**Kick-off: filtered fan unit for control cabinets**

Panel builders who buy our small cabinets need forced cooling that keeps dust and splashes out. We will offer an enclosure filter fan: it sits low in the cabinet wall and blows filtered room air in. Warm air leaves through an existing outlet filter higher up.

**Volume and cost:** 20,000 a year. Factory cost is at most 14 euros with the fan, and tooling must be recovered in two years.

**Performance**
- 25 m³/h through a clean filter, to hold 70 W of electronics within 10 K of the room.
- 230 V AC, 50 Hz, at most 15 W. The cabinet has no other supply.
- IP54 when installed; -10 to +55 °C; plastics, if any, to UL 94 V-0.

**Fit**
- Square cut-out to IEC 61554, 92 mm +0.8, in painted sheet of 1.5 to 2 mm.
- A few customers have 3 mm walls. Extra work by the fitter is acceptable there.
- Outside: at most 120 x 120 mm, and 7 mm proud of the wall.
- Inside: at most 65 mm deep from the wall's outer face, leads excluded.
- Mass at most 700 g.

**Use**
- One fitter installs it from outside by hand, without tools, with at most 100 N.
- The filter is changed from outside while the unit stays in the wall. A small screwdriver is allowed.
- No 12 mm finger may reach moving blades, from outside during a filter change or from inside the cabinet.
- A worn fan must be replaceable without scrapping the rest.
- Exposed metal that a fault could make live needs an earth connection.

**Our means:** we have press, bending, moulding, machining and assembly shops. Regular suppliers cover castings, springs, wire goods, turned parts, rubber, foam, textiles, fasteners, motors and electronics.

# The design

**What the brief works out to**

- Air at 25 m³/h carries 1.2 x 1,005 x 25 / 3,600 = 8.4 W per kelvin. With 70 W of electronics and a 12 W fan the rise is 82 / 8.4 = 9.8 K, so there is no airflow to spare.
- 25 m³/h is 6.9 litres a second. I want every passage near 2,500 mm² or more, for under 3 m/s.
- At about 0.6 kg the unit weighs 6 N. Squeezing a seal round the cut-out will load the wall fixing more than that.

**Design decisions**

**1. The largest standard fan that passes the hole.** A 92 mm frame leaves no housing wall in a 92 mm cut-out. A 60 mm fan with a 57 mm bore and the same hub ratio needs (76.5/57)² = 1.8 times the air speed. I take a stock 80 x 80 x 38 mm shaded-pole fan, 230 V and 12 W. Its annulus is π/4 x (76.5² - 52²) = 2,470 mm², or 2.8 m/s. A housing with our own motor and rotor could be shallower, but its development and tools do not suit 20,000 a year at this cost.

**2. A plastic tray and grille in front of a metal fan.** The tray enters the wall and holds the filter; the grille covers it. Both are PC-ABS V0, so everything touched from outside is insulating. The two weigh about 58 g. Die-cast aluminium at the same walls would add about 73 g, and would put metal outside that needs earthing.

**3. A depth budget that sets the filter.** Fan, guard and screw heads take 38 + 4.4 = 42.4 mm, and the tray with its collar 20.3 mm behind its flange. Less 0.7 mm of squeezed gasket, that is 62 mm behind the wall's outer face. A 20 mm mat would make it 74 mm, over the limit. The mat is 8 mm polyester felt, 88.5 mm square with corners cropped by 28.5 mm. The crops leave room for screw bosses, wall clips and grille catches, and the mat fits four ways round.

**4. Let the whole mat breathe.** The mat lies on a closed seat, and spokes hold it 2 mm off the tray's floor. Air therefore crosses about 4,900 mm² between the spokes, not only the area over the grid's holes. The slats' rear edges leave 7.3 mm for the 8 mm mat and so press it down. Behind the grid an 8 mm collar holds the fan off. With the fan against the grid, the 1,350 mm² of openings in front of its hub would reach the blades only through a 2 mm slot of π x 52 x 2 = 330 mm². The collar makes the slot 10 mm and 1,630 mm², so all 3,100 mm² of the grid can feed the fan.

**5. Slats that shed water and still mould simply.** A flat grid would let splashes straight onto the mat. Nine slats at 8.8 mm pitch slope down and outward. Their gaps are 3.6 mm, so 9 x 3.6 x 85 gives about 2,700 mm². Each slat ends 0.2 mm short of overlapping the next in front view, so the mould halves shut off between them. Overlapping slats would need further moving steel, which the cost target rules out.

**6. A way out for water that soaks through.** The pocket's bottom wall lies 6 mm below the air inlet, and its 1° draft falls toward the front. Water runs through an opening in the grille's skirt, down a 0.9 mm deep gutter in the flange and out of a notch in the bezel, outside the gasket.

**7. Wall clips that adjust to the sheet.** Screws alone need tools, and separate metal springs add pieces. One fixed hook that leaves 0.7 mm of a 1 mm gasket on 1.5 mm sheet leaves 0.2 mm on 2 mm sheet, which crushes the foam. So the tray has four moulded clips, each with eight teeth rising 0.35 mm apiece.
- The clips measure 96 mm over their crests and bend 2 mm each in a 92 mm hole.
- The teeth ratchet behind the sheet as the fitter presses.
- The gasket pushes back with (105² - 92²) mm² x 0.01 MPa = 26 N, or 6.5 N a clip.
- Pressing the clips in from inside frees the unit.

For 3 mm walls the flange has four countersunk 3 mm holes on a 92 mm square, each shut by a 0.5 mm skin until a screw is needed.

**8. A bezel just wide enough to seal.** At 105 mm square it overlaps the widest cut-out by 6.1 mm a side. That gives the gasket its land and stays well inside 120 mm.

**9. A grille that snaps on and prises off.** Four tongues, 1.1 mm thick and 8.1 mm long to the hook's crest, pass barbs in the tray by 0.45 mm. The strain is 1.5 x 1.1 x 0.45 / 8.1² = 1.1%. The barbs' backs slope at 45°, so they let go when a 3 mm screwdriver twists in the drain notch. Two cheeks key into the gutter, so the slats can only point down.

**10. Fingers kept out on both sides.** Six rings and eight spokes form the inlet grid, with ring gaps of 3.7 to 3.9 mm. It stays in place during a filter change. On the cabinet side a stock plastic guard has 3.2 mm gaps between its rings. A wire guard would lie on the fan's paint and need an earth lead of its own.

**11. One set of screws for fan and guard.** Four 4 x 50 mm thread-forming screws clamp guard, fan and tray together. They engage 10.4 mm, or 2.6 diameters, in the collar's corners and the blind bosses before them, so no screw hole opens a path for water. Six ribs on the collar, 80.6 mm apart across it, locate the 79.5 mm frame first. An M4 screw with a serrated washer on the fan's lug holds the earth wire. That screw needs a screwdriver, which the fitter does without, so our assembly shop fits the wire before delivery: 300 mm long, with a ring terminal. With a 0.8 mm ring and the 0.5 mm washer, 4.7 mm of the 6 mm screw is left for the 4.5 mm lug. The model shows the screw without its wire.

**Making the pieces**

- **Tray:** injection moulded. Windows in the flange let the core reach the clips' teeth, and four lifters form the barbs. It has draft and cored bosses, but not yet even walls: the collar's corners are too thick. The gate is on the flange's top edge, where a relief in the grille clears its nib.
- **Grille:** injection moulded, with two slides for the hooks.
- **Gasket and mat:** cut from foam and felt on steel-rule dies, with rounded corners.
- **Bought:** fan with leads and label, plastic guard, four long screws, earth wire with its screw and washer.

**Putting it together**

1. Stretch the gasket over the clips, glue it to the flange and tuck its four tabs into the clip bays, which closes the mould's windows.
2. Fit the earth wire to the fan with its washer and screw.
3. Set the fan between the ribs, struts away from the tray and leads upward.
4. Lay on the guard and drive the four screws crosswise.
5. Lay in the mat and snap on the grille, notch down.
6. Dress the leads, then test running, insulation and earth.

**Check against the brief**

| Target | Verdict |
|---|---|
| 25 m³/h, 70 W within 10 K | Probably missed: estimated 21 to 25 m³/h with the fan against the grid; what the collar adds is to be measured. At 21 the rise is 11.7 K |
| 230 V, at most 15 W | Met: 12 W rated |
| IP54 | To be tested |
| -10 to +55 °C | To be tested, above all the clips when warm |
| V-0 plastics | Tray, grille and guard are of a V-0 grade, but its rating must hold at walls down to 0.5 mm: to be tested, as are mat and gasket |
| Cut-out 92 +0.8, sheet 1.5 to 2 mm | Body 91.5 mm fits; gasket squeeze estimated near 30% at both ends, to be tested |
| 3 mm wall | Met with four screws, which the fitter supplies, and a cut-out with chamfered corners |
| 120 x 120 mm, 7 mm proud | Met: 105 x 105 mm, 5.2 mm |
| 65 mm deep | Met: 62 mm |
| 700 g | Met: about 585 g plus leads |
| Fitted by hand, at most 100 N | Met on tools: the clips need none, and the earth wire is on the fan before delivery. Four clips at an estimated 10 N each, on 20° ramps with friction of 0.3, take 30 N, and the gasket 26 N: about 56 N, to be tested |
| Filter changed from outside | Met, with a 3 mm screwdriver |
| 12 mm finger | Met by gap: 3.9 mm at most in the grid, 3.2 mm between guard rings, 7.5 mm at the fan's lead notch. Stiffness of grid and guard to be tested |
| Replaceable fan | Met: four screws |
| Earth | Met with the earth wire, which isn't in the model yet: the fan frame has the M4 screw for it, and the guard is plastic. The four screw heads are too small to need an earth |
| 14 euros, tooling in two years | Not costed: the unit's cost, and that of the tools spread over 40,000 units, must be worked out before release. Both are served by the stock fan and guard, moulded-in clips and slats without slides |

**Trade-offs I accept**

- The wall clips strain about 2.4% by estimate when fitted. They will take a small set and relax; the teeth are shaped to hold without the spring force. Whether they do so at +55 °C stays open; if they slip, the clips' legs must become longer or thinner, to cut the strain.
- In the widest cut-out, 1 mm sheet would sit loose.

**Open points**

The model that follows still has these faults, which must be mended before release:
- Airflow is the weakest point. Fan annulus and louvre are both near 2,500 mm², and how much the collar gains isn't known. 25 m³/h must be measured. As the estimate falls short, a stronger fan within 15 W or a wider louvre has to be worked out meanwhile; the model has neither. A 15 W fan would have to move 25.4 m³/h, since its own heat counts too.
- The collar's corners are about 5 mm thick beside the screw holes, against walls of 1.5 mm, so they will sink and slow the moulding. They must get blind recesses from the fan's side, which the fan's flange then covers.

design.py (build123d, millimetres) builds the pieces and their assembly, and ends with product, the parts list, where each made piece names the folder of its shop programs. Its other words: bodies: what moves as one, the first standing still; joins: how the copies of a body hold; joints: a tree, each at 0 in the pose drawn; after: joints that move first; holds_by: the pair that keeps a setting, or hand, or load; stops: copies that meet at the end of a range; order: each copy with the way it comes from, and how far; show: about six seconds of the product at work; stands: false if it is held, hung or bolted down; mounted: what a wall, door or bench holds; comes_out: pulls right out; part_of: the larger machine; limbs: a latch, tab or flap that bends as part of its piece; yearly: how many are made in a year; spec: the ratings, loads, sizes and flows of such a product; tools: tool points with their payload; harnesses: wires and cables with their ends, holds and runs, cut to length.

FILE: design.py
"""Enclosure filter fan, 230 V AC, for a 92 x 92 cut-out.

Each piece has X across, Y up and Z along the air stream; the housing's depths count from the grille's face.
"""
from math import acos, cos, degrees, radians, sin, sqrt, tan

from build123d import *

DRAFT, PLAY, ROOT_R = 1, 0.2, 0.5
CORNERS = [(1, 1), (-1, 1), (-1, -1), (1, -1)]

# Grille
BEZEL, BEZEL_DEPTH, BEZEL_R = 105, 4.5, 3
BEVEL_WIDTH, BEVEL_DEPTH = 2.4, 1.2
FACE_WALL, RIM_WALL = 1.8, 1.3
OPENING, OPENING_CORNER = 85, 4
SLATS, SLAT_PITCH, SLAT_DEPTH, SLAT_LAND, SLAT_NOSE = 9, 8.8, 5.5, 1, 0.7
SLAT_PLACES = [((k - (SLATS + 1) / 2) * SLAT_PITCH, 0) for k in range(SLATS + 1)]  # the lowest is the sill
SHUT_OFF = 3  # slope of the line from one slat's nose to the next one's back
TOP_ROOM = 3.5  # depth of the room over the top slat
NOTCH_WIDTH, NOTCH_DEPTH = 4, 2  # the drain's outlet, which takes a 3 mm screwdriver; no gate's nib stands in it
DRAIN, DRAIN_DEPTH = 10, 0.9
NIB_ROOM, NIB_ROOM_WIDTH = 0.35, 6
CATCH_Y, CATCH_WIDTH, CATCH_WALL, CATCH_END, CATCH_R = 28.5, 8, 1.1, 14.5, 0.35
CATCH_X = (OPENING + CATCH_WALL) / 2
BARB, BARB_LAND, BARB_RAMP, BARB_WIDTH, BARB_Z, HOOK_PLAY = 0.5, 0.3, 2, 5, 13.6, 0.05
CATCH_SWING, CLIP_SWING = 3.5, 16  # degrees that free the grille, and that pass the cut-out's edge

BODY, BODY_CORNER, BODY_R, BODY_EDGE = 91.5, 6, 3, 1.5
TRAY_BACK, WALL, FLOOR, FLANGE_WALL = 16.8, 1.5, 2, 1.8
FLANGE = BEZEL - 2 * (RIM_WALL + PLAY)
FLANGE_Z, FLOOR_Z = BEZEL_DEPTH - FLANGE_WALL, TRAY_BACK - FLOOR
POCKET, POCKET_CORNER, LEAD_IN = BODY - 2 * WALL, 5, 0.8
SKIRT = POCKET - 2 * PLAY
BARB_WALL = POCKET / 2 - (BARB_Z - FLANGE_Z) * tan(radians(DRAFT))
FIX_PITCH, FIX_HOLE, FIX_SINK, FIX_SKIN = 92, 3, 0.9, 0.5  # countersink and skin
INLET, GRID_RINGS, SPOKES, SPOKE_WIDTH = 76, range(17, 68, 10), 8, 1.6
RIB, WEB, PLENUM, SEAT_INSET, FENCE_Z = 1, 1.3, 2, 1.5, 8
MAT_SEAT = FLOOR_Z - PLENUM
BOSS, BOSS_Z, PILOT, PILOT_Z = 8.3, 5.1, 3.3, 5.9
CLIP_X, CLIP_WIDTH, CLIP_GAP, CLIP_WALL = 29.5, 11.5, 1, 0.9
CLIP_ROOT, CLIP_KNEE, CLIP_REACH, CLIP_TIP, CLIP_TIP_Z, CLIP_HEEL_Z = 40, 45.5, 48, 46, 6.2, 12
TEETH, TOOTH_RUN, TOOTH_RISE, TOOTH_SLOPE = 8, 0.2, 0.35, 0.1  # bent in the cut-out they step by about 0.25, and keep the gasket squeezed by about 30%
WINDOW = CLIP_WIDTH + 2 * CLIP_GAP + PLAY
COLLAR, COLLAR_CORNER = 8, 11  # holds the fan off the grid, so that the openings before its hub feed the blades too
FAN_Z = TRAY_BACK + COLLAR
FAN_SEAT = 80.6  # takes a standard 80 mm fan frame, to +0.5
LOCATOR_WIDTH, LOCATOR_Y, LOCATOR_HEIGHT, LOCATOR_EDGE = 2, 26, 1, 0.3

GASKET_T, RULE_R = 1, 0.5
MAT, MAT_CORNER, MAT_T = 88.5, 28.5, 8
LABEL_WIDTH, LABEL_T, LABEL_R, LABEL_Z, LABEL_GLUE = 13, 0.1, 1.5, 14, 0.02
LABEL_KNEE_R, LABEL_LAND, LABEL_WRAP = 10, 0.15, 15

# Fan: standard 80 x 80 x 38 frame, four holes on a 71.5 square
FAN, FAN_DEPTH, FAN_R, FAN_FLANGE, FAN_PITCH, FAN_HOLE = 79.5, 38, 4, 2.5, 71.5, 4.3
DUCT, DUCT_FROM, DUCT_TO, BORE = 81, 7, 21, 76.5
FRONT_FLARE, REAR_FLARE, FAN_LIP = 89, 93, 1.2
MOTOR, MOTOR_PLATE, MOTOR_R, STRUT, CHANNEL, CHANNEL_DEPTH = 52, 3, 1.5, 4, 12.5, 5.5
HUB_COVER, HUB_COVER_SINK = 46, 0.2
STATOR, STATOR_Z, AIR_GAP, SHAFT, SHAFT_PLAY, ROTOR_Z, ROTOR_LENGTH, ROTOR_R = 40, 8, 0.3, 4, 0.04, 2, 32, 3
BLADES, BLADE_Z, BLADE_HEIGHT, BLADE_T, BLADE_TWIST, TIP_GAP = 5, 6, 22, 1.8, 55, 0.75
OUTLET_Y, OUTLET_WIDTH, OUTLET_DEPTH = 35, 10, 7.5
LUG_ANGLE, LUG_T, LUG_REACH, LUG_Z, LUG_LENGTH, LUG_R, EARTH_R, EARTH_Z = 135, 4.5, 48.3, 5, 17, 2, 45, 17
EARTH_SEAT = Rot(Z=LUG_ANGLE) * Pos(EARTH_R, -LUG_T / 2, EARTH_Z) * Rot(X=90)  # where the earth screw's head bears
LABEL_KNEE = degrees(acos((FAN / 2 - LABEL_KNEE_R) / (DUCT / 2 - LABEL_KNEE_R)))  # from the duct's flat onto its round
LABEL_FLAT = (DUCT - 2 * LABEL_KNEE_R) * sin(radians(LABEL_KNEE))

# Guard: a stock plastic guard of an 80 mm fan, which needs no earth
GUARD_RINGS, GUARD_RIB, GUARD_T, GUARD_FOOT = (48, 57.5, 67, 76.5), 1.6, 3, 1.6
GUARD_SPAN, FEET_BORE = 90, 84.5  # the slanting spokes end short of the screws' heads
EYE_R = FAN_PITCH / sqrt(2)

# Screws: thread-forming for plastics, and M4 x 6 to ISO 7045 for the earth wire
SCREW_D, SCREW_LENGTH, SCREW_SHANK, SCREW_PITCH, SCREW_TURNS, SCREW_HEAD, SCREW_HEAD_H = 4, 50, 2.8, 1.8, 4, 7, 2.8
SCREW_HIDDEN = 12.5  # the thread inside boss and flange is drawn plain
EARTH_D, EARTH_LENGTH, EARTH_HEAD, EARTH_HEAD_H = 4, 6, 8, 3.1
WASHER, WASHER_BORE, WASHER_T = 8, 4.3, 0.5  # DIN 6798 A: bites through the paint and locks the earth screw


def depth(z):
    return Plane.XY.offset(z)


def octagon(side, corner, radius=0):
    """A square with its corners cut off."""
    with BuildSketch() as outline:
        Rectangle(side, side)
        chamfer(outline.vertices(), corner)
        if radius:
            fillet(outline.vertices(), radius)
    return outline.sketch


def bays(wall):
    """Four rooms that reach from the tray's wall in to the clips' roots, with a wall of their own."""
    with BuildSketch() as rooms:
        with PolarLocations(0, 2), Locations((0, CLIP_KNEE)), GridLocations(2 * CLIP_X, 0, 2, 1):
            Rectangle(WINDOW + 2 * wall, CLIP_KNEE - CLIP_ROOT + wall, align=(Align.CENTER, Align.MAX))
    return rooms.sketch


def mat_outline(inset=0, radius=0):
    """The mat's octagon, or one that lies evenly inside it."""
    return octagon(MAT - 2 * inset, MAT_CORNER - (2 - sqrt(2)) * inset, radius)


def louvre_front():
    """The wedge-shaped rooms in front of the slats and the sill."""
    run = SLAT_DEPTH - SLAT_NOSE
    with BuildPart() as rooms:
        with BuildSketch(Plane.YZ):
            with Locations(SLAT_PLACES):
                Polygon((SLAT_LAND, 0), (SLAT_PITCH, 0), (SLAT_PITCH - run * tan(radians(SHUT_OFF)), run), align=None)
            with Locations((OPENING / 2, TOP_ROOM)):
                Rectangle(SLAT_PITCH, SLAT_DEPTH, align=(Align.CENTER, Align.MIN), mode=Mode.SUBTRACT)
        extrude(amount=BEZEL / 2, both=True)
        extrude(octagon(OPENING, OPENING_CORNER), SLAT_DEPTH, taper=DRAFT, mode=Mode.INTERSECT)
    return rooms.part


def louvre_back():
    """The rooms behind the slats; each opens into the front room below it."""
    fall = tan(radians(SHUT_OFF))
    with BuildPart() as rooms:
        with BuildSketch(Plane.YZ):
            with Locations(SLAT_PLACES):
                Polygon((-SLAT_NOSE * fall, SLAT_NOSE), (SLAT_PITCH - SLAT_LAND - SLAT_DEPTH * fall, SLAT_DEPTH),
                        (-SLAT_DEPTH * fall, SLAT_DEPTH), align=None)
        extrude(amount=BEZEL / 2, both=True)
        extrude(depth(SLAT_DEPTH) * octagon(OPENING, OPENING_CORNER), -SLAT_DEPTH, taper=DRAFT, mode=Mode.INTERSECT)
    return rooms.part


def make_grille():
    with BuildPart() as grille:
        # bezel: a bevelled cap over the tray's flange
        with BuildSketch(depth(BEZEL_DEPTH)):
            RectangleRounded(BEZEL, BEZEL, BEZEL_R)
        extrude(amount=-BEZEL_DEPTH, taper=DRAFT)
        face = grille.faces().sort_by(Axis.Z)[0]
        chamfer(face.edges(), BEVEL_WIDTH, BEVEL_DEPTH, reference=face)
        with BuildSketch(depth(BEZEL_DEPTH)):
            RectangleRounded(BEZEL - 2 * RIM_WALL, BEZEL - 2 * RIM_WALL, BEZEL_R - RIM_WALL)
        extrude(amount=FACE_WALL - BEZEL_DEPTH, taper=DRAFT, mode=Mode.SUBTRACT)
        fillet(grille.edges(Select.LAST).group_by(Axis.Z)[0], ROOT_R)
        # skirt, and four ribs that seat on the flange
        extrude(depth(FACE_WALL) * octagon(SKIRT, POCKET_CORNER), SLAT_DEPTH - FACE_WALL, taper=DRAFT)
        fillet(grille.edges(Select.LAST).group_by(Axis.Z)[0], ROOT_R)
        with BuildSketch(depth(FACE_WALL)):
            with GridLocations(0, 2 * CATCH_Y, 1, 2):
                Rectangle(BEZEL - 2 * BEVEL_WIDTH, RIB)
        extrude(amount=FLANGE_Z - FACE_WALL, taper=DRAFT)
        # slats and sill
        add(louvre_front(), mode=Mode.SUBTRACT)
        add(louvre_back(), mode=Mode.SUBTRACT)
        # reliefs for the tray's bays and bosses
        with BuildSketch(depth(BEZEL_DEPTH - PLAY / 2)):
            add(bays(WEB + PLAY))
        with BuildSketch(depth(BOSS_Z - PLAY / 2)):
            with GridLocations(FAN_PITCH, FAN_PITCH, 2, 2):
                Circle(BOSS / 2 + PLAY)
        extrude(amount=SLAT_DEPTH, taper=-DRAFT, mode=Mode.SUBTRACT)
        # four tongues, each with a hook for a barb of the tray
        with BuildSketch(depth(SLAT_DEPTH)):
            with GridLocations(2 * CATCH_X, 2 * CATCH_Y, 2, 2):
                Rectangle(CATCH_WALL, CATCH_WIDTH)
        extrude(amount=CATCH_END - SLAT_DEPTH, taper=DRAFT / 2)
        fillet(grille.edges(Select.LAST).group_by(Axis.Z)[0].filter_by(Axis.Y).filter_by(lambda edge: abs(edge.center().X) > CATCH_X), CATCH_R)
        with BuildSketch(Plane.XZ.offset(CATCH_Y), Plane.XZ.offset(-CATCH_Y)):
            crest = BARB_WALL - HOOK_PLAY
            Polygon((CATCH_X, BARB_Z - (crest - CATCH_X)), (crest, BARB_Z), (crest, BARB_Z + BARB_LAND),
                    (crest - BARB, CATCH_END), (CATCH_X, CATCH_END), align=None)
            mirror(about=Plane.YZ)
        extrude(amount=BARB_WIDTH / 2, both=True)
        # drain: the skirt is open behind the sill, and two cheeks key into the flange's gutter, so that the slats point down
        with BuildSketch(depth(FACE_WALL)):
            with Locations((0, (PLAY - OPENING) / 2)):
                Rectangle(DRAIN, WALL + 2 * ROOT_R, align=(Align.CENTER, Align.MAX))
        extrude(amount=SLAT_DEPTH, taper=-DRAFT, mode=Mode.SUBTRACT)
        with BuildSketch(depth(FACE_WALL)):
            with Locations((0, -CATCH_X)), GridLocations(DRAIN + RIB, 0, 2, 1):
                Rectangle(RIB, FLANGE / 2 - WALL - CATCH_X, align=(Align.CENTER, Align.MAX))
        extrude(amount=FLANGE_Z + DRAIN_DEPTH - PLAY - FACE_WALL, taper=DRAFT)
        # relief inside the top rim, for the nib that the tray's gate leaves on the flange's edge
        with BuildSketch(depth(BEZEL_DEPTH)):
            with Locations((0, BEZEL / 2 - RIM_WALL)):
                Rectangle(NIB_ROOM_WIDTH, 2 * NIB_ROOM)
        extrude(amount=FLANGE_Z - PLAY - BEZEL_DEPTH, taper=DRAFT / 2, mode=Mode.SUBTRACT)
        # notch through the bottom rim
        with Locations((0, -BEZEL / 2, BEZEL_DEPTH)):
            Box(NOTCH_WIDTH, 2 * (RIM_WALL + PLAY), 2 * NOTCH_DEPTH, mode=Mode.SUBTRACT)
    return grille.part


def pocket():
    """The tray's room for skirt and mat."""
    with BuildPart() as room:
        extrude(depth(FLANGE_Z) * octagon(POCKET, POCKET_CORNER), FLOOR_Z - FLANGE_Z, taper=DRAFT)
        fillet(room.edges().group_by(Axis.Z)[-1], ROOT_R)
    return room.part


def gutter():
    """Leads water from the mat's foot down the flange's front, outside the gasket; a screwdriver bears on its floor to lift the grille."""
    with BuildPart() as channel:
        with Locations((0, -FLANGE / 2, FLANGE_Z)):
            Box(DRAIN + 2 * (RIB + 2 * PLAY), FLANGE - OPENING, 2 * DRAIN_DEPTH)
    return channel.part


def collar():
    """A short duct between grid and fan; its corners take the fan's screws."""
    with BuildPart() as duct:
        with BuildSketch(depth(TRAY_BACK)):
            RectangleRounded(FAN, FAN, FAN_R)
        extrude(amount=COLLAR, taper=DRAFT)
        extrude(depth(FAN_Z) * octagon(FAN - 2 * WALL, COLLAR_CORNER), -COLLAR, taper=DRAFT, mode=Mode.SUBTRACT)
    return duct.part


def clip_windows():
    """The rooms round the four clips; they run out through the flange, for the mould."""
    with BuildPart() as windows:
        with BuildSketch(depth(FLANGE_Z)):
            with GridLocations(2 * CLIP_X, CLIP_ROOT + CLIP_REACH + PLAY, 2, 2):
                Rectangle(WINDOW, CLIP_REACH + PLAY - CLIP_ROOT)
        extrude(amount=TRAY_BACK - FLANGE_Z, taper=DRAFT)
    return windows.part


def clip():
    """A wall clip: a spring leg in the floor, a lead-in ramp, and a serrated wedge that ratchets out behind the cabinet's sheet.

    The lower pair carries the unit's weight and centres it in a wide cut-out. A tooth's load points at the leg, so it holds when the spring has relaxed.
    """
    teeth = []
    for k in range(TEETH):
        y, z = CLIP_REACH - (TEETH - k) * TOOTH_RUN, CLIP_TIP_Z + k * TOOTH_RISE
        teeth += [(y, z), (y + TOOTH_RUN, z + TOOTH_SLOPE)]
    crest, knee = CLIP_TIP_Z + TEETH * TOOTH_RISE, FLOOR_Z + CLIP_WALL
    ramp = (CLIP_REACH - CLIP_KNEE) / (knee - crest)
    under_ramp = [(CLIP_KNEE + (knee - z) * ramp - CLIP_WALL * sqrt(1 + ramp**2), z) for z in (FLOOR_Z, CLIP_HEEL_Z)]
    with BuildPart() as tongue:
        with BuildSketch(Plane.YZ) as side:
            Polygon((CLIP_ROOT, FLOOR_Z), *under_ramp, (CLIP_TIP, CLIP_TIP_Z), *teeth, (CLIP_REACH, crest), (CLIP_KNEE, knee), (CLIP_ROOT, knee), align=None)
            with Locations((CLIP_ROOT, FLOOR_Z + CLIP_WALL / 2)):
                Rectangle(PLAY, CLIP_WALL + 3 * ROOT_R)
            fillet(side.vertices().sort_by_distance((CLIP_ROOT, FLOOR_Z + CLIP_WALL / 2))[:2], ROOT_R)
            fillet(side.vertices().sort_by_distance(under_ramp[0])[0], 2 * ROOT_R)
            fillet(side.vertices().sort_by_distance((CLIP_KNEE, knee))[0], 2 * ROOT_R + CLIP_WALL)
        extrude(amount=CLIP_WIDTH / 2, both=True)
        draft(tongue.faces().filter_by(Axis.X), depth(CLIP_TIP_Z), DRAFT)
    return tongue.part


def make_tray():
    with BuildPart() as tray:
        # body and flange, and the pocket with a lead-in for the grille
        extrude(depth(BEZEL_DEPTH) * octagon(BODY, BODY_CORNER, BODY_R), TRAY_BACK - BEZEL_DEPTH, taper=DRAFT)
        chamfer(tray.edges().group_by(Axis.Z)[-1], BODY_EDGE)
        with BuildSketch(depth(FLANGE_Z)):
            RectangleRounded(FLANGE, FLANGE, BEZEL_R - RIM_WALL)
        extrude(amount=FLANGE_WALL, taper=DRAFT)
        add(pocket(), mode=Mode.SUBTRACT)
        chamfer(tray.faces().sort_by(Axis.Z)[0].inner_wires()[0].edges(), LEAD_IN)
        add(gutter(), mode=Mode.SUBTRACT)
        # barbs for the grille: a gentle lead-in, and a back at 45 degrees that lets go when it is prised
        with BuildSketch(Plane.XZ.offset(CATCH_Y), Plane.XZ.offset(-CATCH_Y)):
            Polygon((BARB_WALL + PLAY, BARB_Z - BARB - BARB_LAND - BARB_RAMP), (BARB_WALL + PLAY, BARB_Z + PLAY),
                    (BARB_WALL - BARB, BARB_Z - BARB), (BARB_WALL - BARB, BARB_Z - BARB - BARB_LAND), align=None)
            mirror(about=Plane.YZ)
        extrude(amount=BARB_WIDTH / 2, both=True)
        # the mat lies on a closed seat, between four fences that keep it clear of bosses and catches
        with BuildSketch(depth(FLOOR_Z)):
            add(mat_outline(SEAT_INSET))
            add(mat_outline(SEAT_INSET + WEB), mode=Mode.SUBTRACT)
        extrude(amount=-PLENUM, taper=DRAFT)
        with BuildSketch(depth(FLOOR_Z)):
            add(mat_outline(-WEB))
            add(octagon(BODY, MAT_CORNER + BODY - MAT), mode=Mode.SUBTRACT)
        extrude(amount=FENCE_Z - FLOOR_Z, taper=DRAFT)
        # air inlet: spokes hold the mat off the floor, and rings with gaps under 4 keep fingers from the blades
        with BuildSketch(depth(FLOOR_Z)):
            Circle(INLET / 2)
        extrude(amount=FLOOR, taper=DRAFT, mode=Mode.SUBTRACT)
        with BuildSketch(depth(TRAY_BACK)):
            for ring in reversed(GRID_RINGS):
                Circle((ring + WEB) / 2)
                Circle((ring - WEB) / 2, mode=Mode.SUBTRACT)
        extrude(amount=-FLOOR, taper=DRAFT)
        with BuildSketch(depth(TRAY_BACK)):
            with PolarLocations(0, SPOKES // 2, angular_range=180):
                Rectangle(MAT, SPOKE_WIDTH)
            add(mat_outline(SEAT_INSET + WEB / 2), mode=Mode.INTERSECT)
        extrude(amount=MAT_SEAT - TRAY_BACK, taper=DRAFT)
        # screw bosses
        with BuildSketch(depth(FLOOR_Z)):
            with GridLocations(FAN_PITCH, FAN_PITCH, 2, 2):
                Circle(BOSS / 2)
        extrude(amount=BOSS_Z - FLOOR_Z, taper=DRAFT)
        fillet(tray.edges(Select.LAST).group_by(Axis.Z)[-1], ROOT_R)
        # wall clips, each in a bay
        extrude(depth(FLOOR_Z) * bays(WEB), BEZEL_DEPTH - FLOOR_Z, taper=DRAFT)
        add(clip_windows(), mode=Mode.SUBTRACT)
        tongue = clip()
        with PolarLocations(0, 2), GridLocations(2 * CLIP_X, 0, 2, 1):
            add(tongue)
        # the fan's collar, with six ribs that locate the fan
        add(collar())
        with BuildSketch(depth(TRAY_BACK)):
            with GridLocations(FAN_SEAT, 2 * LOCATOR_Y, 2, 2):
                Rectangle(2 * RIB, LOCATOR_WIDTH)
            with GridLocations(0, FAN_SEAT, 1, 2):
                Rectangle(LOCATOR_WIDTH, 2 * RIB)
        extrude(amount=COLLAR + LOCATOR_HEIGHT, taper=DRAFT)
        with Locations((0, 0, FAN_Z)):
            Box(FAN_SEAT, FAN_SEAT, 2 * LOCATOR_HEIGHT, align=(Align.CENTER, Align.CENTER, Align.MIN), mode=Mode.SUBTRACT)
        chamfer(tray.edges().group_by(Axis.Z)[-1], LOCATOR_EDGE)
        # blind pilot holes for the fan's screws; they run on past the screws' tips to core the bosses
        with BuildSketch(depth(FAN_Z)):
            with GridLocations(FAN_PITCH, FAN_PITCH, 2, 2):
                Circle(PILOT / 2)
        extrude(amount=PILOT_Z - FAN_Z, taper=DRAFT / 2, mode=Mode.SUBTRACT)
        # holes for countersunk screws in a thick wall, whose cut-out has chamfered corners; a skin shuts them until then
        with Locations(depth(BEZEL_DEPTH)), GridLocations(FIX_PITCH, FIX_PITCH, 2, 2):
            Hole(FIX_HOLE / 2, FLANGE_WALL - FIX_SINK - FIX_SKIN)
        with Locations(depth(FLANGE_Z + FIX_SINK / 2)), GridLocations(FIX_PITCH, FIX_PITCH, 2, 2):
            Cone(FIX_HOLE / 2 + FIX_SINK, FIX_HOLE / 2, FIX_SINK, mode=Mode.SUBTRACT)
    return tray.part


def gasket_window():
    """Corners (x, y, radius) of the gasket's opening."""
    # four tabs, pinched between the bays' walls, shut the flange under the clips
    edge, corner, tip = BODY / 2, BODY / 2 - BODY_CORNER, CLIP_ROOT - PLAY
    outer, inner = CLIP_X + WINDOW / 2 + PLAY, CLIP_X - WINDOW / 2 - PLAY
    quarter = [(edge, corner, BODY_R), (corner, edge, BODY_R), (outer, edge, RULE_R), (outer, tip, RULE_R), (inner, tip, RULE_R), (inner, edge, RULE_R)]
    return [(sx * x, sy * y, radius) for sx, sy in CORNERS for x, y, radius in quarter[::sx * sy]]


def make_gasket():
    with BuildPart() as gasket:
        with BuildSketch() as outline:
            RectangleRounded(BEZEL, BEZEL, BEZEL_R)
            Polygon(*[(x, y) for x, y, _ in gasket_window()], mode=Mode.SUBTRACT)
            for x, y, radius in gasket_window():
                fillet(outline.vertices().sort_by_distance((x, y))[0], radius)
            with GridLocations(FIX_PITCH, FIX_PITCH, 2, 2):
                Circle(FIX_HOLE / 2, mode=Mode.SUBTRACT)
        extrude(amount=GASKET_T)
    return gasket.part


def make_mat():
    """A square pad with its corners cropped; the slats and the skirt press it onto its seat."""
    with BuildPart() as mat:
        extrude(mat_outline(radius=RULE_R), MAT_T)
    return mat.part


def make_label():
    """Lies on the duct's top flat and wraps down toward the earth screw."""
    with BuildPart() as label:
        with BuildSketch():
            with BuildLine():
                flat = Line((LABEL_FLAT / 2, FAN / 2), (-LABEL_FLAT / 2, FAN / 2))
                knee = JernArc(flat @ 1, flat % 1, LABEL_KNEE_R, LABEL_KNEE)
                land = Line(knee @ 1, knee @ 1 + (knee % 1) * LABEL_LAND)
                JernArc(land @ 1, land % 1, DUCT / 2, LABEL_WRAP)
                offset(amount=LABEL_T, side=Side.RIGHT)
            make_face()
        extrude(amount=LABEL_WIDTH / 2, both=True)
        ends = label.faces().sort_by(SortBy.AREA)[:2]
        fillet(ends.edges().sort_by(SortBy.LENGTH)[:4], LABEL_R)
    return label.part


def make_fan_frame():
    back = FAN_DEPTH - FAN_FLANGE
    with BuildPart() as passage:
        with BuildSketch(Plane.XZ):
            Polygon((0, 0), (FRONT_FLARE / 2 - FAN_LIP, 0), (BORE / 2, DUCT_FROM), (BORE / 2, DUCT_TO),
                    (REAR_FLARE / 2 - FAN_LIP, FAN_DEPTH), (0, FAN_DEPTH), align=None)
        revolve()
        Box(FAN - 2 * FAN_LIP, FAN - 2 * FAN_LIP, 2 * FAN_DEPTH, mode=Mode.INTERSECT)
    with BuildPart() as frame:
        # a duct that flares into two square flanges
        with BuildSketch(Plane.XZ):
            Polygon((0, 0), (FAN, 0), (FAN, FAN_FLANGE), (FRONT_FLARE / 2, FAN_FLANGE), (DUCT / 2, DUCT_FROM), (DUCT / 2, DUCT_TO),
                    (REAR_FLARE / 2, back), (FAN, back), (FAN, FAN_DEPTH), (0, FAN_DEPTH), align=None)
        revolve()
        with BuildSketch():
            RectangleRounded(FAN, FAN, FAN_R)
        extrude(amount=FAN_DEPTH, mode=Mode.INTERSECT)
        ends = frame.edges().group_by(Axis.Z)
        fillet(ends[0] + ends[-1], ROOT_R)
        add(passage.part, mode=Mode.SUBTRACT)
        # motor plate with its sunk cover, on four struts; the wide one carries the leads to a notch in the rim
        with BuildSketch(depth(FAN_DEPTH)):
            Circle(MOTOR / 2)
        extrude(amount=-MOTOR_PLATE)
        fillet(frame.edges(Select.LAST).sort_by(Axis.Z)[-1], MOTOR_R)
        with Locations(depth(FAN_DEPTH)):
            Hole(HUB_COVER / 2, HUB_COVER_SINK)
        with BuildSketch(depth(FAN_DEPTH - ROOT_R)):
            with PolarLocations(0, 2, angular_range=180):
                Rectangle(FAN - FAN_LIP, STRUT)
        extrude(amount=ROOT_R - MOTOR_PLATE)
        with Locations((0, (FAN - FAN_LIP) / 2, FAN_DEPTH)):
            Box(CHANNEL, CHANNEL, CHANNEL_DEPTH, align=(Align.CENTER, Align.MAX, Align.MAX))
        with BuildSketch(Plane.XZ.offset(-OUTLET_Y)):
            side, floor = OUTLET_WIDTH / 2, FAN_DEPTH - OUTLET_DEPTH
            Polygon((-side, floor), (side, floor), (side + OUTLET_DEPTH, FAN_DEPTH), (-side, FAN_DEPTH), align=None)
        extrude(amount=-CHANNEL, mode=Mode.SUBTRACT)
        # stator with its sleeve bearing
        with BuildSketch(depth(STATOR_Z)):
            Circle(STATOR / 2)
            Circle(SHAFT / 2, mode=Mode.SUBTRACT)
        extrude(amount=FAN_DEPTH - MOTOR_PLATE - STATOR_Z)
        # earth lug, tapped M4 for the earth wire's ring terminal
        with BuildSketch(Plane.XZ.rotated((0, 0, LUG_ANGLE))) as lug:
            with Locations((FAN / 2, LUG_Z)):
                Rectangle(LUG_REACH - FAN / 2, LUG_LENGTH, align=Align.MIN)
            fillet(lug.vertices().group_by(Axis.X)[-1], LUG_R)
        extrude(amount=LUG_T / 2, both=True)
        with Locations(EARTH_SEAT):
            Hole(EARTH_D / 2, LUG_T)
        with GridLocations(FAN_PITCH, FAN_PITCH, 2, 2):
            Hole(FAN_HOLE / 2)
    return frame.part


def make_fan_rotor():
    """An outer rotor cup with twisted blades, on a shaft in the stator's sleeve."""
    with BuildSketch(depth(BLADE_Z)) as root:
        with Locations((BORE / 2 - TIP_GAP, 0)):
            Rectangle((BORE - MOTOR) / 2, BLADE_T, align=(Align.MAX, Align.CENTER))
    blade = Solid.extrude_linear_with_rotation(root.sketch.face(), (0, 0, BLADE_Z), (0, 0, BLADE_HEIGHT), -BLADE_TWIST)
    with BuildPart() as rotor:
        with BuildSketch(depth(ROTOR_Z)):
            Circle(MOTOR / 2)
        extrude(amount=ROTOR_LENGTH)
        fillet(rotor.edges().sort_by(Axis.Z)[0], ROTOR_R)
        with BuildSketch(depth(STATOR_Z - PLAY)):
            Circle(STATOR / 2 + AIR_GAP)
            Circle((SHAFT - SHAFT_PLAY) / 2, mode=Mode.SUBTRACT)
        extrude(amount=ROTOR_LENGTH, mode=Mode.SUBTRACT)
        with PolarLocations(0, BLADES, -8):
            add(blade)
    return rotor.part


def make_guard():
    """Rings on eight spokes; four lie along the fan's struts, and four end in feet under the screws' heads."""
    with BuildPart() as guard:
        with BuildSketch():
            RectangleRounded(FAN, FAN, FAN_R)
            Circle(FEET_BORE / 2, mode=Mode.SUBTRACT)
            with GridLocations(FAN_PITCH, FAN_PITCH, 2, 2):
                Circle(FAN_HOLE / 2, mode=Mode.SUBTRACT)
        extrude(amount=GUARD_FOOT)
        with BuildSketch():
            for ring in reversed(GUARD_RINGS):
                Circle((ring + GUARD_RIB) / 2)
                Circle((ring - GUARD_RIB) / 2, mode=Mode.SUBTRACT)
            with PolarLocations(0, SPOKES // 2, angular_range=180):
                Rectangle(GUARD_SPAN, GUARD_RIB)
            Rectangle(FAN, FAN, mode=Mode.INTERSECT)
        extrude(amount=GUARD_T)
    return guard.part


def pan_screw(shank, length, head, height):
    """A pan head with a cross recess on a plain shank."""
    with BuildPart() as screw:
        with BuildSketch(Plane.XZ):
            with BuildLine():
                Polyline((0, height), (0, -length), (shank / 2 - 0.4, -length), (shank / 2, 0.4 - length), (shank / 2, 0),
                         (head / 2, 0), (head / 2, height / 2))
                TangentArc((0, height), (head / 2, height / 2), tangent=(1, 0))
            make_face()
        revolve()
        for plane in (Plane.XZ, Plane.YZ):
            with BuildSketch(plane):
                Polygon((-0.3 * head, height), (-0.6, 0.6), (0.6, 0.6), (0.3 * head, height), align=None)
            extrude(amount=0.45, both=True, mode=Mode.SUBTRACT)
    return screw.part


def make_screw():
    """A long screw whose coarse thread stands out behind the fan's front flange."""
    start, root = SCREW_HIDDEN + 0.5 - SCREW_LENGTH, SCREW_SHANK / 2 - 0.2
    with BuildPart() as turn:
        with BuildLine():
            Helix(SCREW_PITCH, SCREW_PITCH, root)
        with BuildSketch(Plane.XZ):
            Polygon((root, -0.35), (SCREW_D / 2, -0.08), (SCREW_D / 2, 0.08), (root, 0.35), align=None)
        sweep(is_frenet=True)
    with BuildPart() as screw:
        add(pan_screw(SCREW_SHANK, SCREW_LENGTH, SCREW_HEAD, SCREW_HEAD_H))
        with Locations([Pos(Z=start + k * SCREW_PITCH) * Rot(Z=90) for k in range(SCREW_TURNS)]):
            add(turn.part)
        with BuildSketch(depth(-SCREW_LENGTH)):
            Circle(SCREW_D / 2)
        extrude(amount=SCREW_HIDDEN)
        chamfer(screw.faces().sort_by(Axis.Z)[0].edges(), 0.5)
    return screw.part


def make_earth_screw():
    return pan_screw(EARTH_D, EARTH_LENGTH, EARTH_HEAD, EARTH_HEAD_H)


def make_lock_washer():
    with BuildPart() as washer:
        with BuildSketch():
            Circle(WASHER / 2)  # without its teeth
            Circle(WASHER_BORE / 2, mode=Mode.SUBTRACT)
        extrude(amount=WASHER_T)
    return washer.part


# Places: the unit stands as in a cabinet's wall, and blows along +x
AXIS_Z = BEZEL / 2
FRONT = Pos(Z=AXIS_Z) * Plane.YZ.location
ON_TRAY = FRONT * Pos(Z=FAN_Z)
ON_FAN = ON_TRAY * Pos(Z=FAN_DEPTH)

if __name__ == "__main__":
    screw = make_screw()
    assembly = Compound(children=[
        FRONT * make_tray(),  # Tray-1
        FRONT * make_grille(),  # Grille-1
        FRONT * Pos(Z=BEZEL_DEPTH) * make_gasket(),  # Gasket-1
        FRONT * Pos(Z=MAT_SEAT - MAT_T) * make_mat(),  # Filter mat-1
        ON_TRAY * make_fan_frame(),  # Fan frame-1
        ON_TRAY * make_fan_rotor(),  # Fan rotor-1
        ON_TRAY * Pos(0, LABEL_GLUE, LABEL_Z) * make_label(),  # Label-1
        ON_TRAY * EARTH_SEAT * make_lock_washer(),  # Lock washer-1
        ON_TRAY * EARTH_SEAT * Pos(Z=WASHER_T) * make_earth_screw(),  # Earth screw-1
        ON_FAN * make_guard(),  # Guard-1
        *[ON_FAN * Pos(Z=GUARD_FOOT) * place * screw for place in PolarLocations(EYE_R, 4, 45)],  # Fan screw
    ])

FAN_UNIT = "axial fan 80 x 80 x 38, 230 V AC 12 W, shaded pole, impedance protected, 300 mm leads"
AMPS = 0.06
GRILLE_OUT, MAT_OUT = 70, 50
SCREWS = [f"Fan screw-{k}" for k in range(1, 5)]
LEAD_X = FAN_Z + FAN_DEPTH - CHANNEL_DEPTH / 2
# The leads' hank is drawn by its first turn; they go on to the cabinet's terminals
LEAD_CURL = [[60, 1.5, 93.5], [60, 6, 98.5], [62, 13.5, 99.5], [66, 21, 97], [71, 24, 93.5], [75, 20, 92.5], [73, 14, 95]]
AFT, FORE = [1, 0, 0], [-1, 0, 0]


def corner_box(sx, sy, xs, ys, zs):
    """A box of the first quadrant, mirrored into another."""
    return list(zip(sorted(sx * x for x in xs), sorted(sy * y for y in ys), zs))


# A screwdriver twisted in the notch lifts the grille, and the barbs cam its catches aside
CATCHES = [
    {"name": f"catch {k}", "of": "Grille-1", "at": [SLAT_DEPTH, sx * CATCH_X, AXIS_Z + sy * CATCH_Y], "axis": [0, 0, -sx], "range": [0, CATCH_SWING],
     "box": corner_box(sx, sy, (OPENING / 2 - 1, BODY / 2), (CATCH_Y - CATCH_WIDTH, CATCH_Y + CATCH_WIDTH), (SLAT_DEPTH + 0.05, CATCH_END + 1))}
    for k, (sx, sy) in enumerate(CORNERS, 1)]
# A wall clip bends all along its leg, not only at the root
WALL_CLIPS = [
    {"name": f"wall clip {k}", "of": "Tray-1", "at": [FLOOR_Z + CLIP_WALL / 2, sx * CLIP_X, AXIS_Z + sy * (CLIP_ROOT + 0.3)], "axis": [0, -sy, 0], "range": [0, CLIP_SWING],
     "box": corner_box(sx, sy, (CLIP_X - (CLIP_WIDTH + CLIP_GAP) / 2, CLIP_X + (CLIP_WIDTH + CLIP_GAP) / 2), (CLIP_ROOT + 0.3, CLIP_REACH + 1), (CLIP_TIP_Z - 0.5, TRAY_BACK))}
    for k, (sx, sy) in enumerate(CORNERS, 1)]
RELEASED = {catch["name"]: CATCH_SWING for catch in CATCHES}

product = {
    "name": "Enclosure filter fan 105 mm, 230 V",
    "yearly": 20000,
    "pieces": {
        "Tray": {"folder": "tray", "material": "PC-ABS V0", "finish": "#d2d3d2 plastic"},
        "Grille": {"folder": "grille", "material": "PC-ABS V0", "finish": "#d2d3d2 plastic"},
        "Gasket": {"folder": "gasket", "material": "foam", "finish": "black foam"},
        "Filter mat": {"folder": "filter_mat", "material": "felt", "finish": "white felt"},  # polyester fleece G2
        "Label": {"bought": "rating label, supplied on the fan", "material": "PET", "finish": "#a9a8b8 plastic", "grams": 0.05},
        "Guard": {"bought": "plastic finger guard for 80 mm fan, holes 71.5, V-0", "material": "PC-ABS V0", "finish": "black plastic", "grams": 8},
        "Fan frame": {"bought": FAN_UNIT, "material": "aluminium A380", "finish": "black paint", "grams": 330,
                      "threads": [{"male": False, "d": EARTH_D, "pitch": 0.7, "from": EARTH_SEAT.position, "to": (EARTH_SEAT * Pos(Z=-LUG_T)).position}]},
        "Fan rotor": {"bought": FAN_UNIT, "material": "steel DC01", "finish": "black paint", "grams": 160},
        "Fan screw": {"bought": "thread-forming pan head screw for plastics 4 x 50", "material": "steel", "finish": "zinc steel", "grams": 3,
                      "threads": [{"male": True, "d": SCREW_D, "pitch": -SCREW_PITCH, "from": [0, 0, SCREW_HIDDEN - SCREW_LENGTH], "to": [0, 0, -SCREW_LENGTH]}]},
        "Earth screw": {"bought": "ISO7045 M4x6"},
        "Lock washer": {"bought": "serrated lock washer DIN 6798 A 4.3", "material": "spring steel", "finish": "zinc steel", "grams": 0.1},
    },
    "bodies": {"housing": ["Tray-1"], "rotor": ["Fan rotor-1"], "grille": ["Grille-1"], "mat": ["Filter mat-1"]},
    "joins": [
        ["Gasket-1", "Tray-1", "glue"],  # glued on the flange only; the cabinet's wall squeezes it there and under the grille's rim
        ["Label-1", "Fan frame-1", "glue"],  # self-adhesive
    ],
    "joints": [
        {"name": "fan", "type": "hinge", "on": "housing", "moves": "rotor", "at": [FAN_Z + FAN_DEPTH / 2, 0, AXIS_Z], "axis": AFT},
        {"name": "grille", "type": "slide", "on": "housing", "moves": "grille", "at": [FLANGE_Z, 0, AXIS_Z], "axis": FORE, "range": [0, GRILLE_OUT],
         "comes_out": True, "holds_by": ["Grille-1", "Tray-1"], "after": RELEASED},
        {"name": "mat", "type": "slide", "on": "housing", "moves": "mat", "at": [MAT_SEAT, 0, AXIS_Z], "axis": FORE, "range": [0, MAT_OUT],
         "comes_out": True, "after": {**RELEASED, "grille": GRILLE_OUT}},
    ],
    "stops": [{"joint": "grille", "at": 0, "between": ["Grille-1", "Tray-1"]}, {"joint": "mat", "at": 0, "between": ["Filter mat-1", "Tray-1"]}],
    "limbs": [*CATCHES, *WALL_CLIPS],
    "order": [
        {"group": "fan", "steps": [
            {"put": ["Fan frame-1", "Fan rotor-1"]},
            {"put": ["Lock washer-1"], "from": [0, 1, 1], "travel": 40},
            {"put": ["Earth screw-1"], "from": [0, 1, 1], "travel": 40},
            {"put": ["Label-1"], "from": [0, 0, 1], "travel": 20}]},
        {"put": ["Tray-1"]},
        {"put": ["Gasket-1"], "from": AFT, "travel": 20},  # stretched over the clips, its tabs tucked under them
        {"put": ["@fan"], "from": AFT, "travel": 30},
        {"put": ["Guard-1"], "from": AFT, "travel": 20},
        {"put": SCREWS, "from": AFT, "travel": 60},
        {"put": ["Filter mat-1"], "from": FORE, "travel": 25},
        {"put": ["Grille-1"], "from": FORE, "travel": 25},
    ],
    "harnesses": [{
        "name": "Fan leads", "after": "Guard-1",
        "ends": {"fan": {"on": "Fan frame-1", "by": "lead", "at": [LEAD_X, 0, AXIS_Z + OUTLET_Y], "out": [0, 0, 1], "row": AFT, "pitch": 2.4},
                 "supply": {"by": "open", "at": [67, 11.5, 98.5], "out": [1, 0.3, -0.6]}},
        "runs": [{"via": ["fan", 54, *LEAD_CURL, "supply"], "dressed": True}],  # only the first turn of the fan's own leads is laid
        "wires": [["L", "supply.1", "fan.1", "AWG20 black", AMPS], ["N", "supply.2", "fan.2", "AWG20 black", AMPS]]}],
    "show": [
        {"move": {"fan": 2160}, "seconds": 2.5, "steady": True},
        {"move": RELEASED, "seconds": 0.2},
        {"move": {"grille": GRILLE_OUT}, "seconds": 0.8},
        {"move": {"mat": MAT_OUT}, "seconds": 0.7},
        {"move": {"mat": 0}, "seconds": 0.7},
        {"move": {"grille": 0}, "seconds": 0.8},
        {"move": dict.fromkeys(RELEASED, 0), "seconds": 0.2},
        {"move": {"fan": 3240}, "seconds": 1.2, "steady": True},
    ],
    "stands": False,
    "mounted": ["Tray-1"],
    "part_of": "control cabinet",
    "spec": {
        "volts": 230, "hz": 50, "watts": 12, "amps": AMPS, "watts_lost": 12, "cooling": "AF", "ip": "IP54",
        "bil_kv": 2.5, "ka": 6,  # conditional short-circuit current, behind the cabinet's 6 A breaker
        "size": [67.2, BEZEL, BEZEL], "grams": 585,
        # only the 92 x 92 cut-out is that of a size 96 meter, not the bezel
        "mates": [["Tray-1", "meter 96", [BEZEL_DEPTH, 0, AXIS_Z], FORE], ["Fan frame-1", "holes 71.5"], ["Fan frame-1", "M4"]],
        "swap": {"pull": FORE, "grip": "Grille-1", "release": "catch 1", "live": False, "tools": True},
        "flows": [{"of": "air", "bar": 0, "in": [0.5, 0, AXIS_Z - 2], "out": [FAN_Z + FAN_DEPTH - 1, 23, AXIS_Z - 23]}],
    },
}
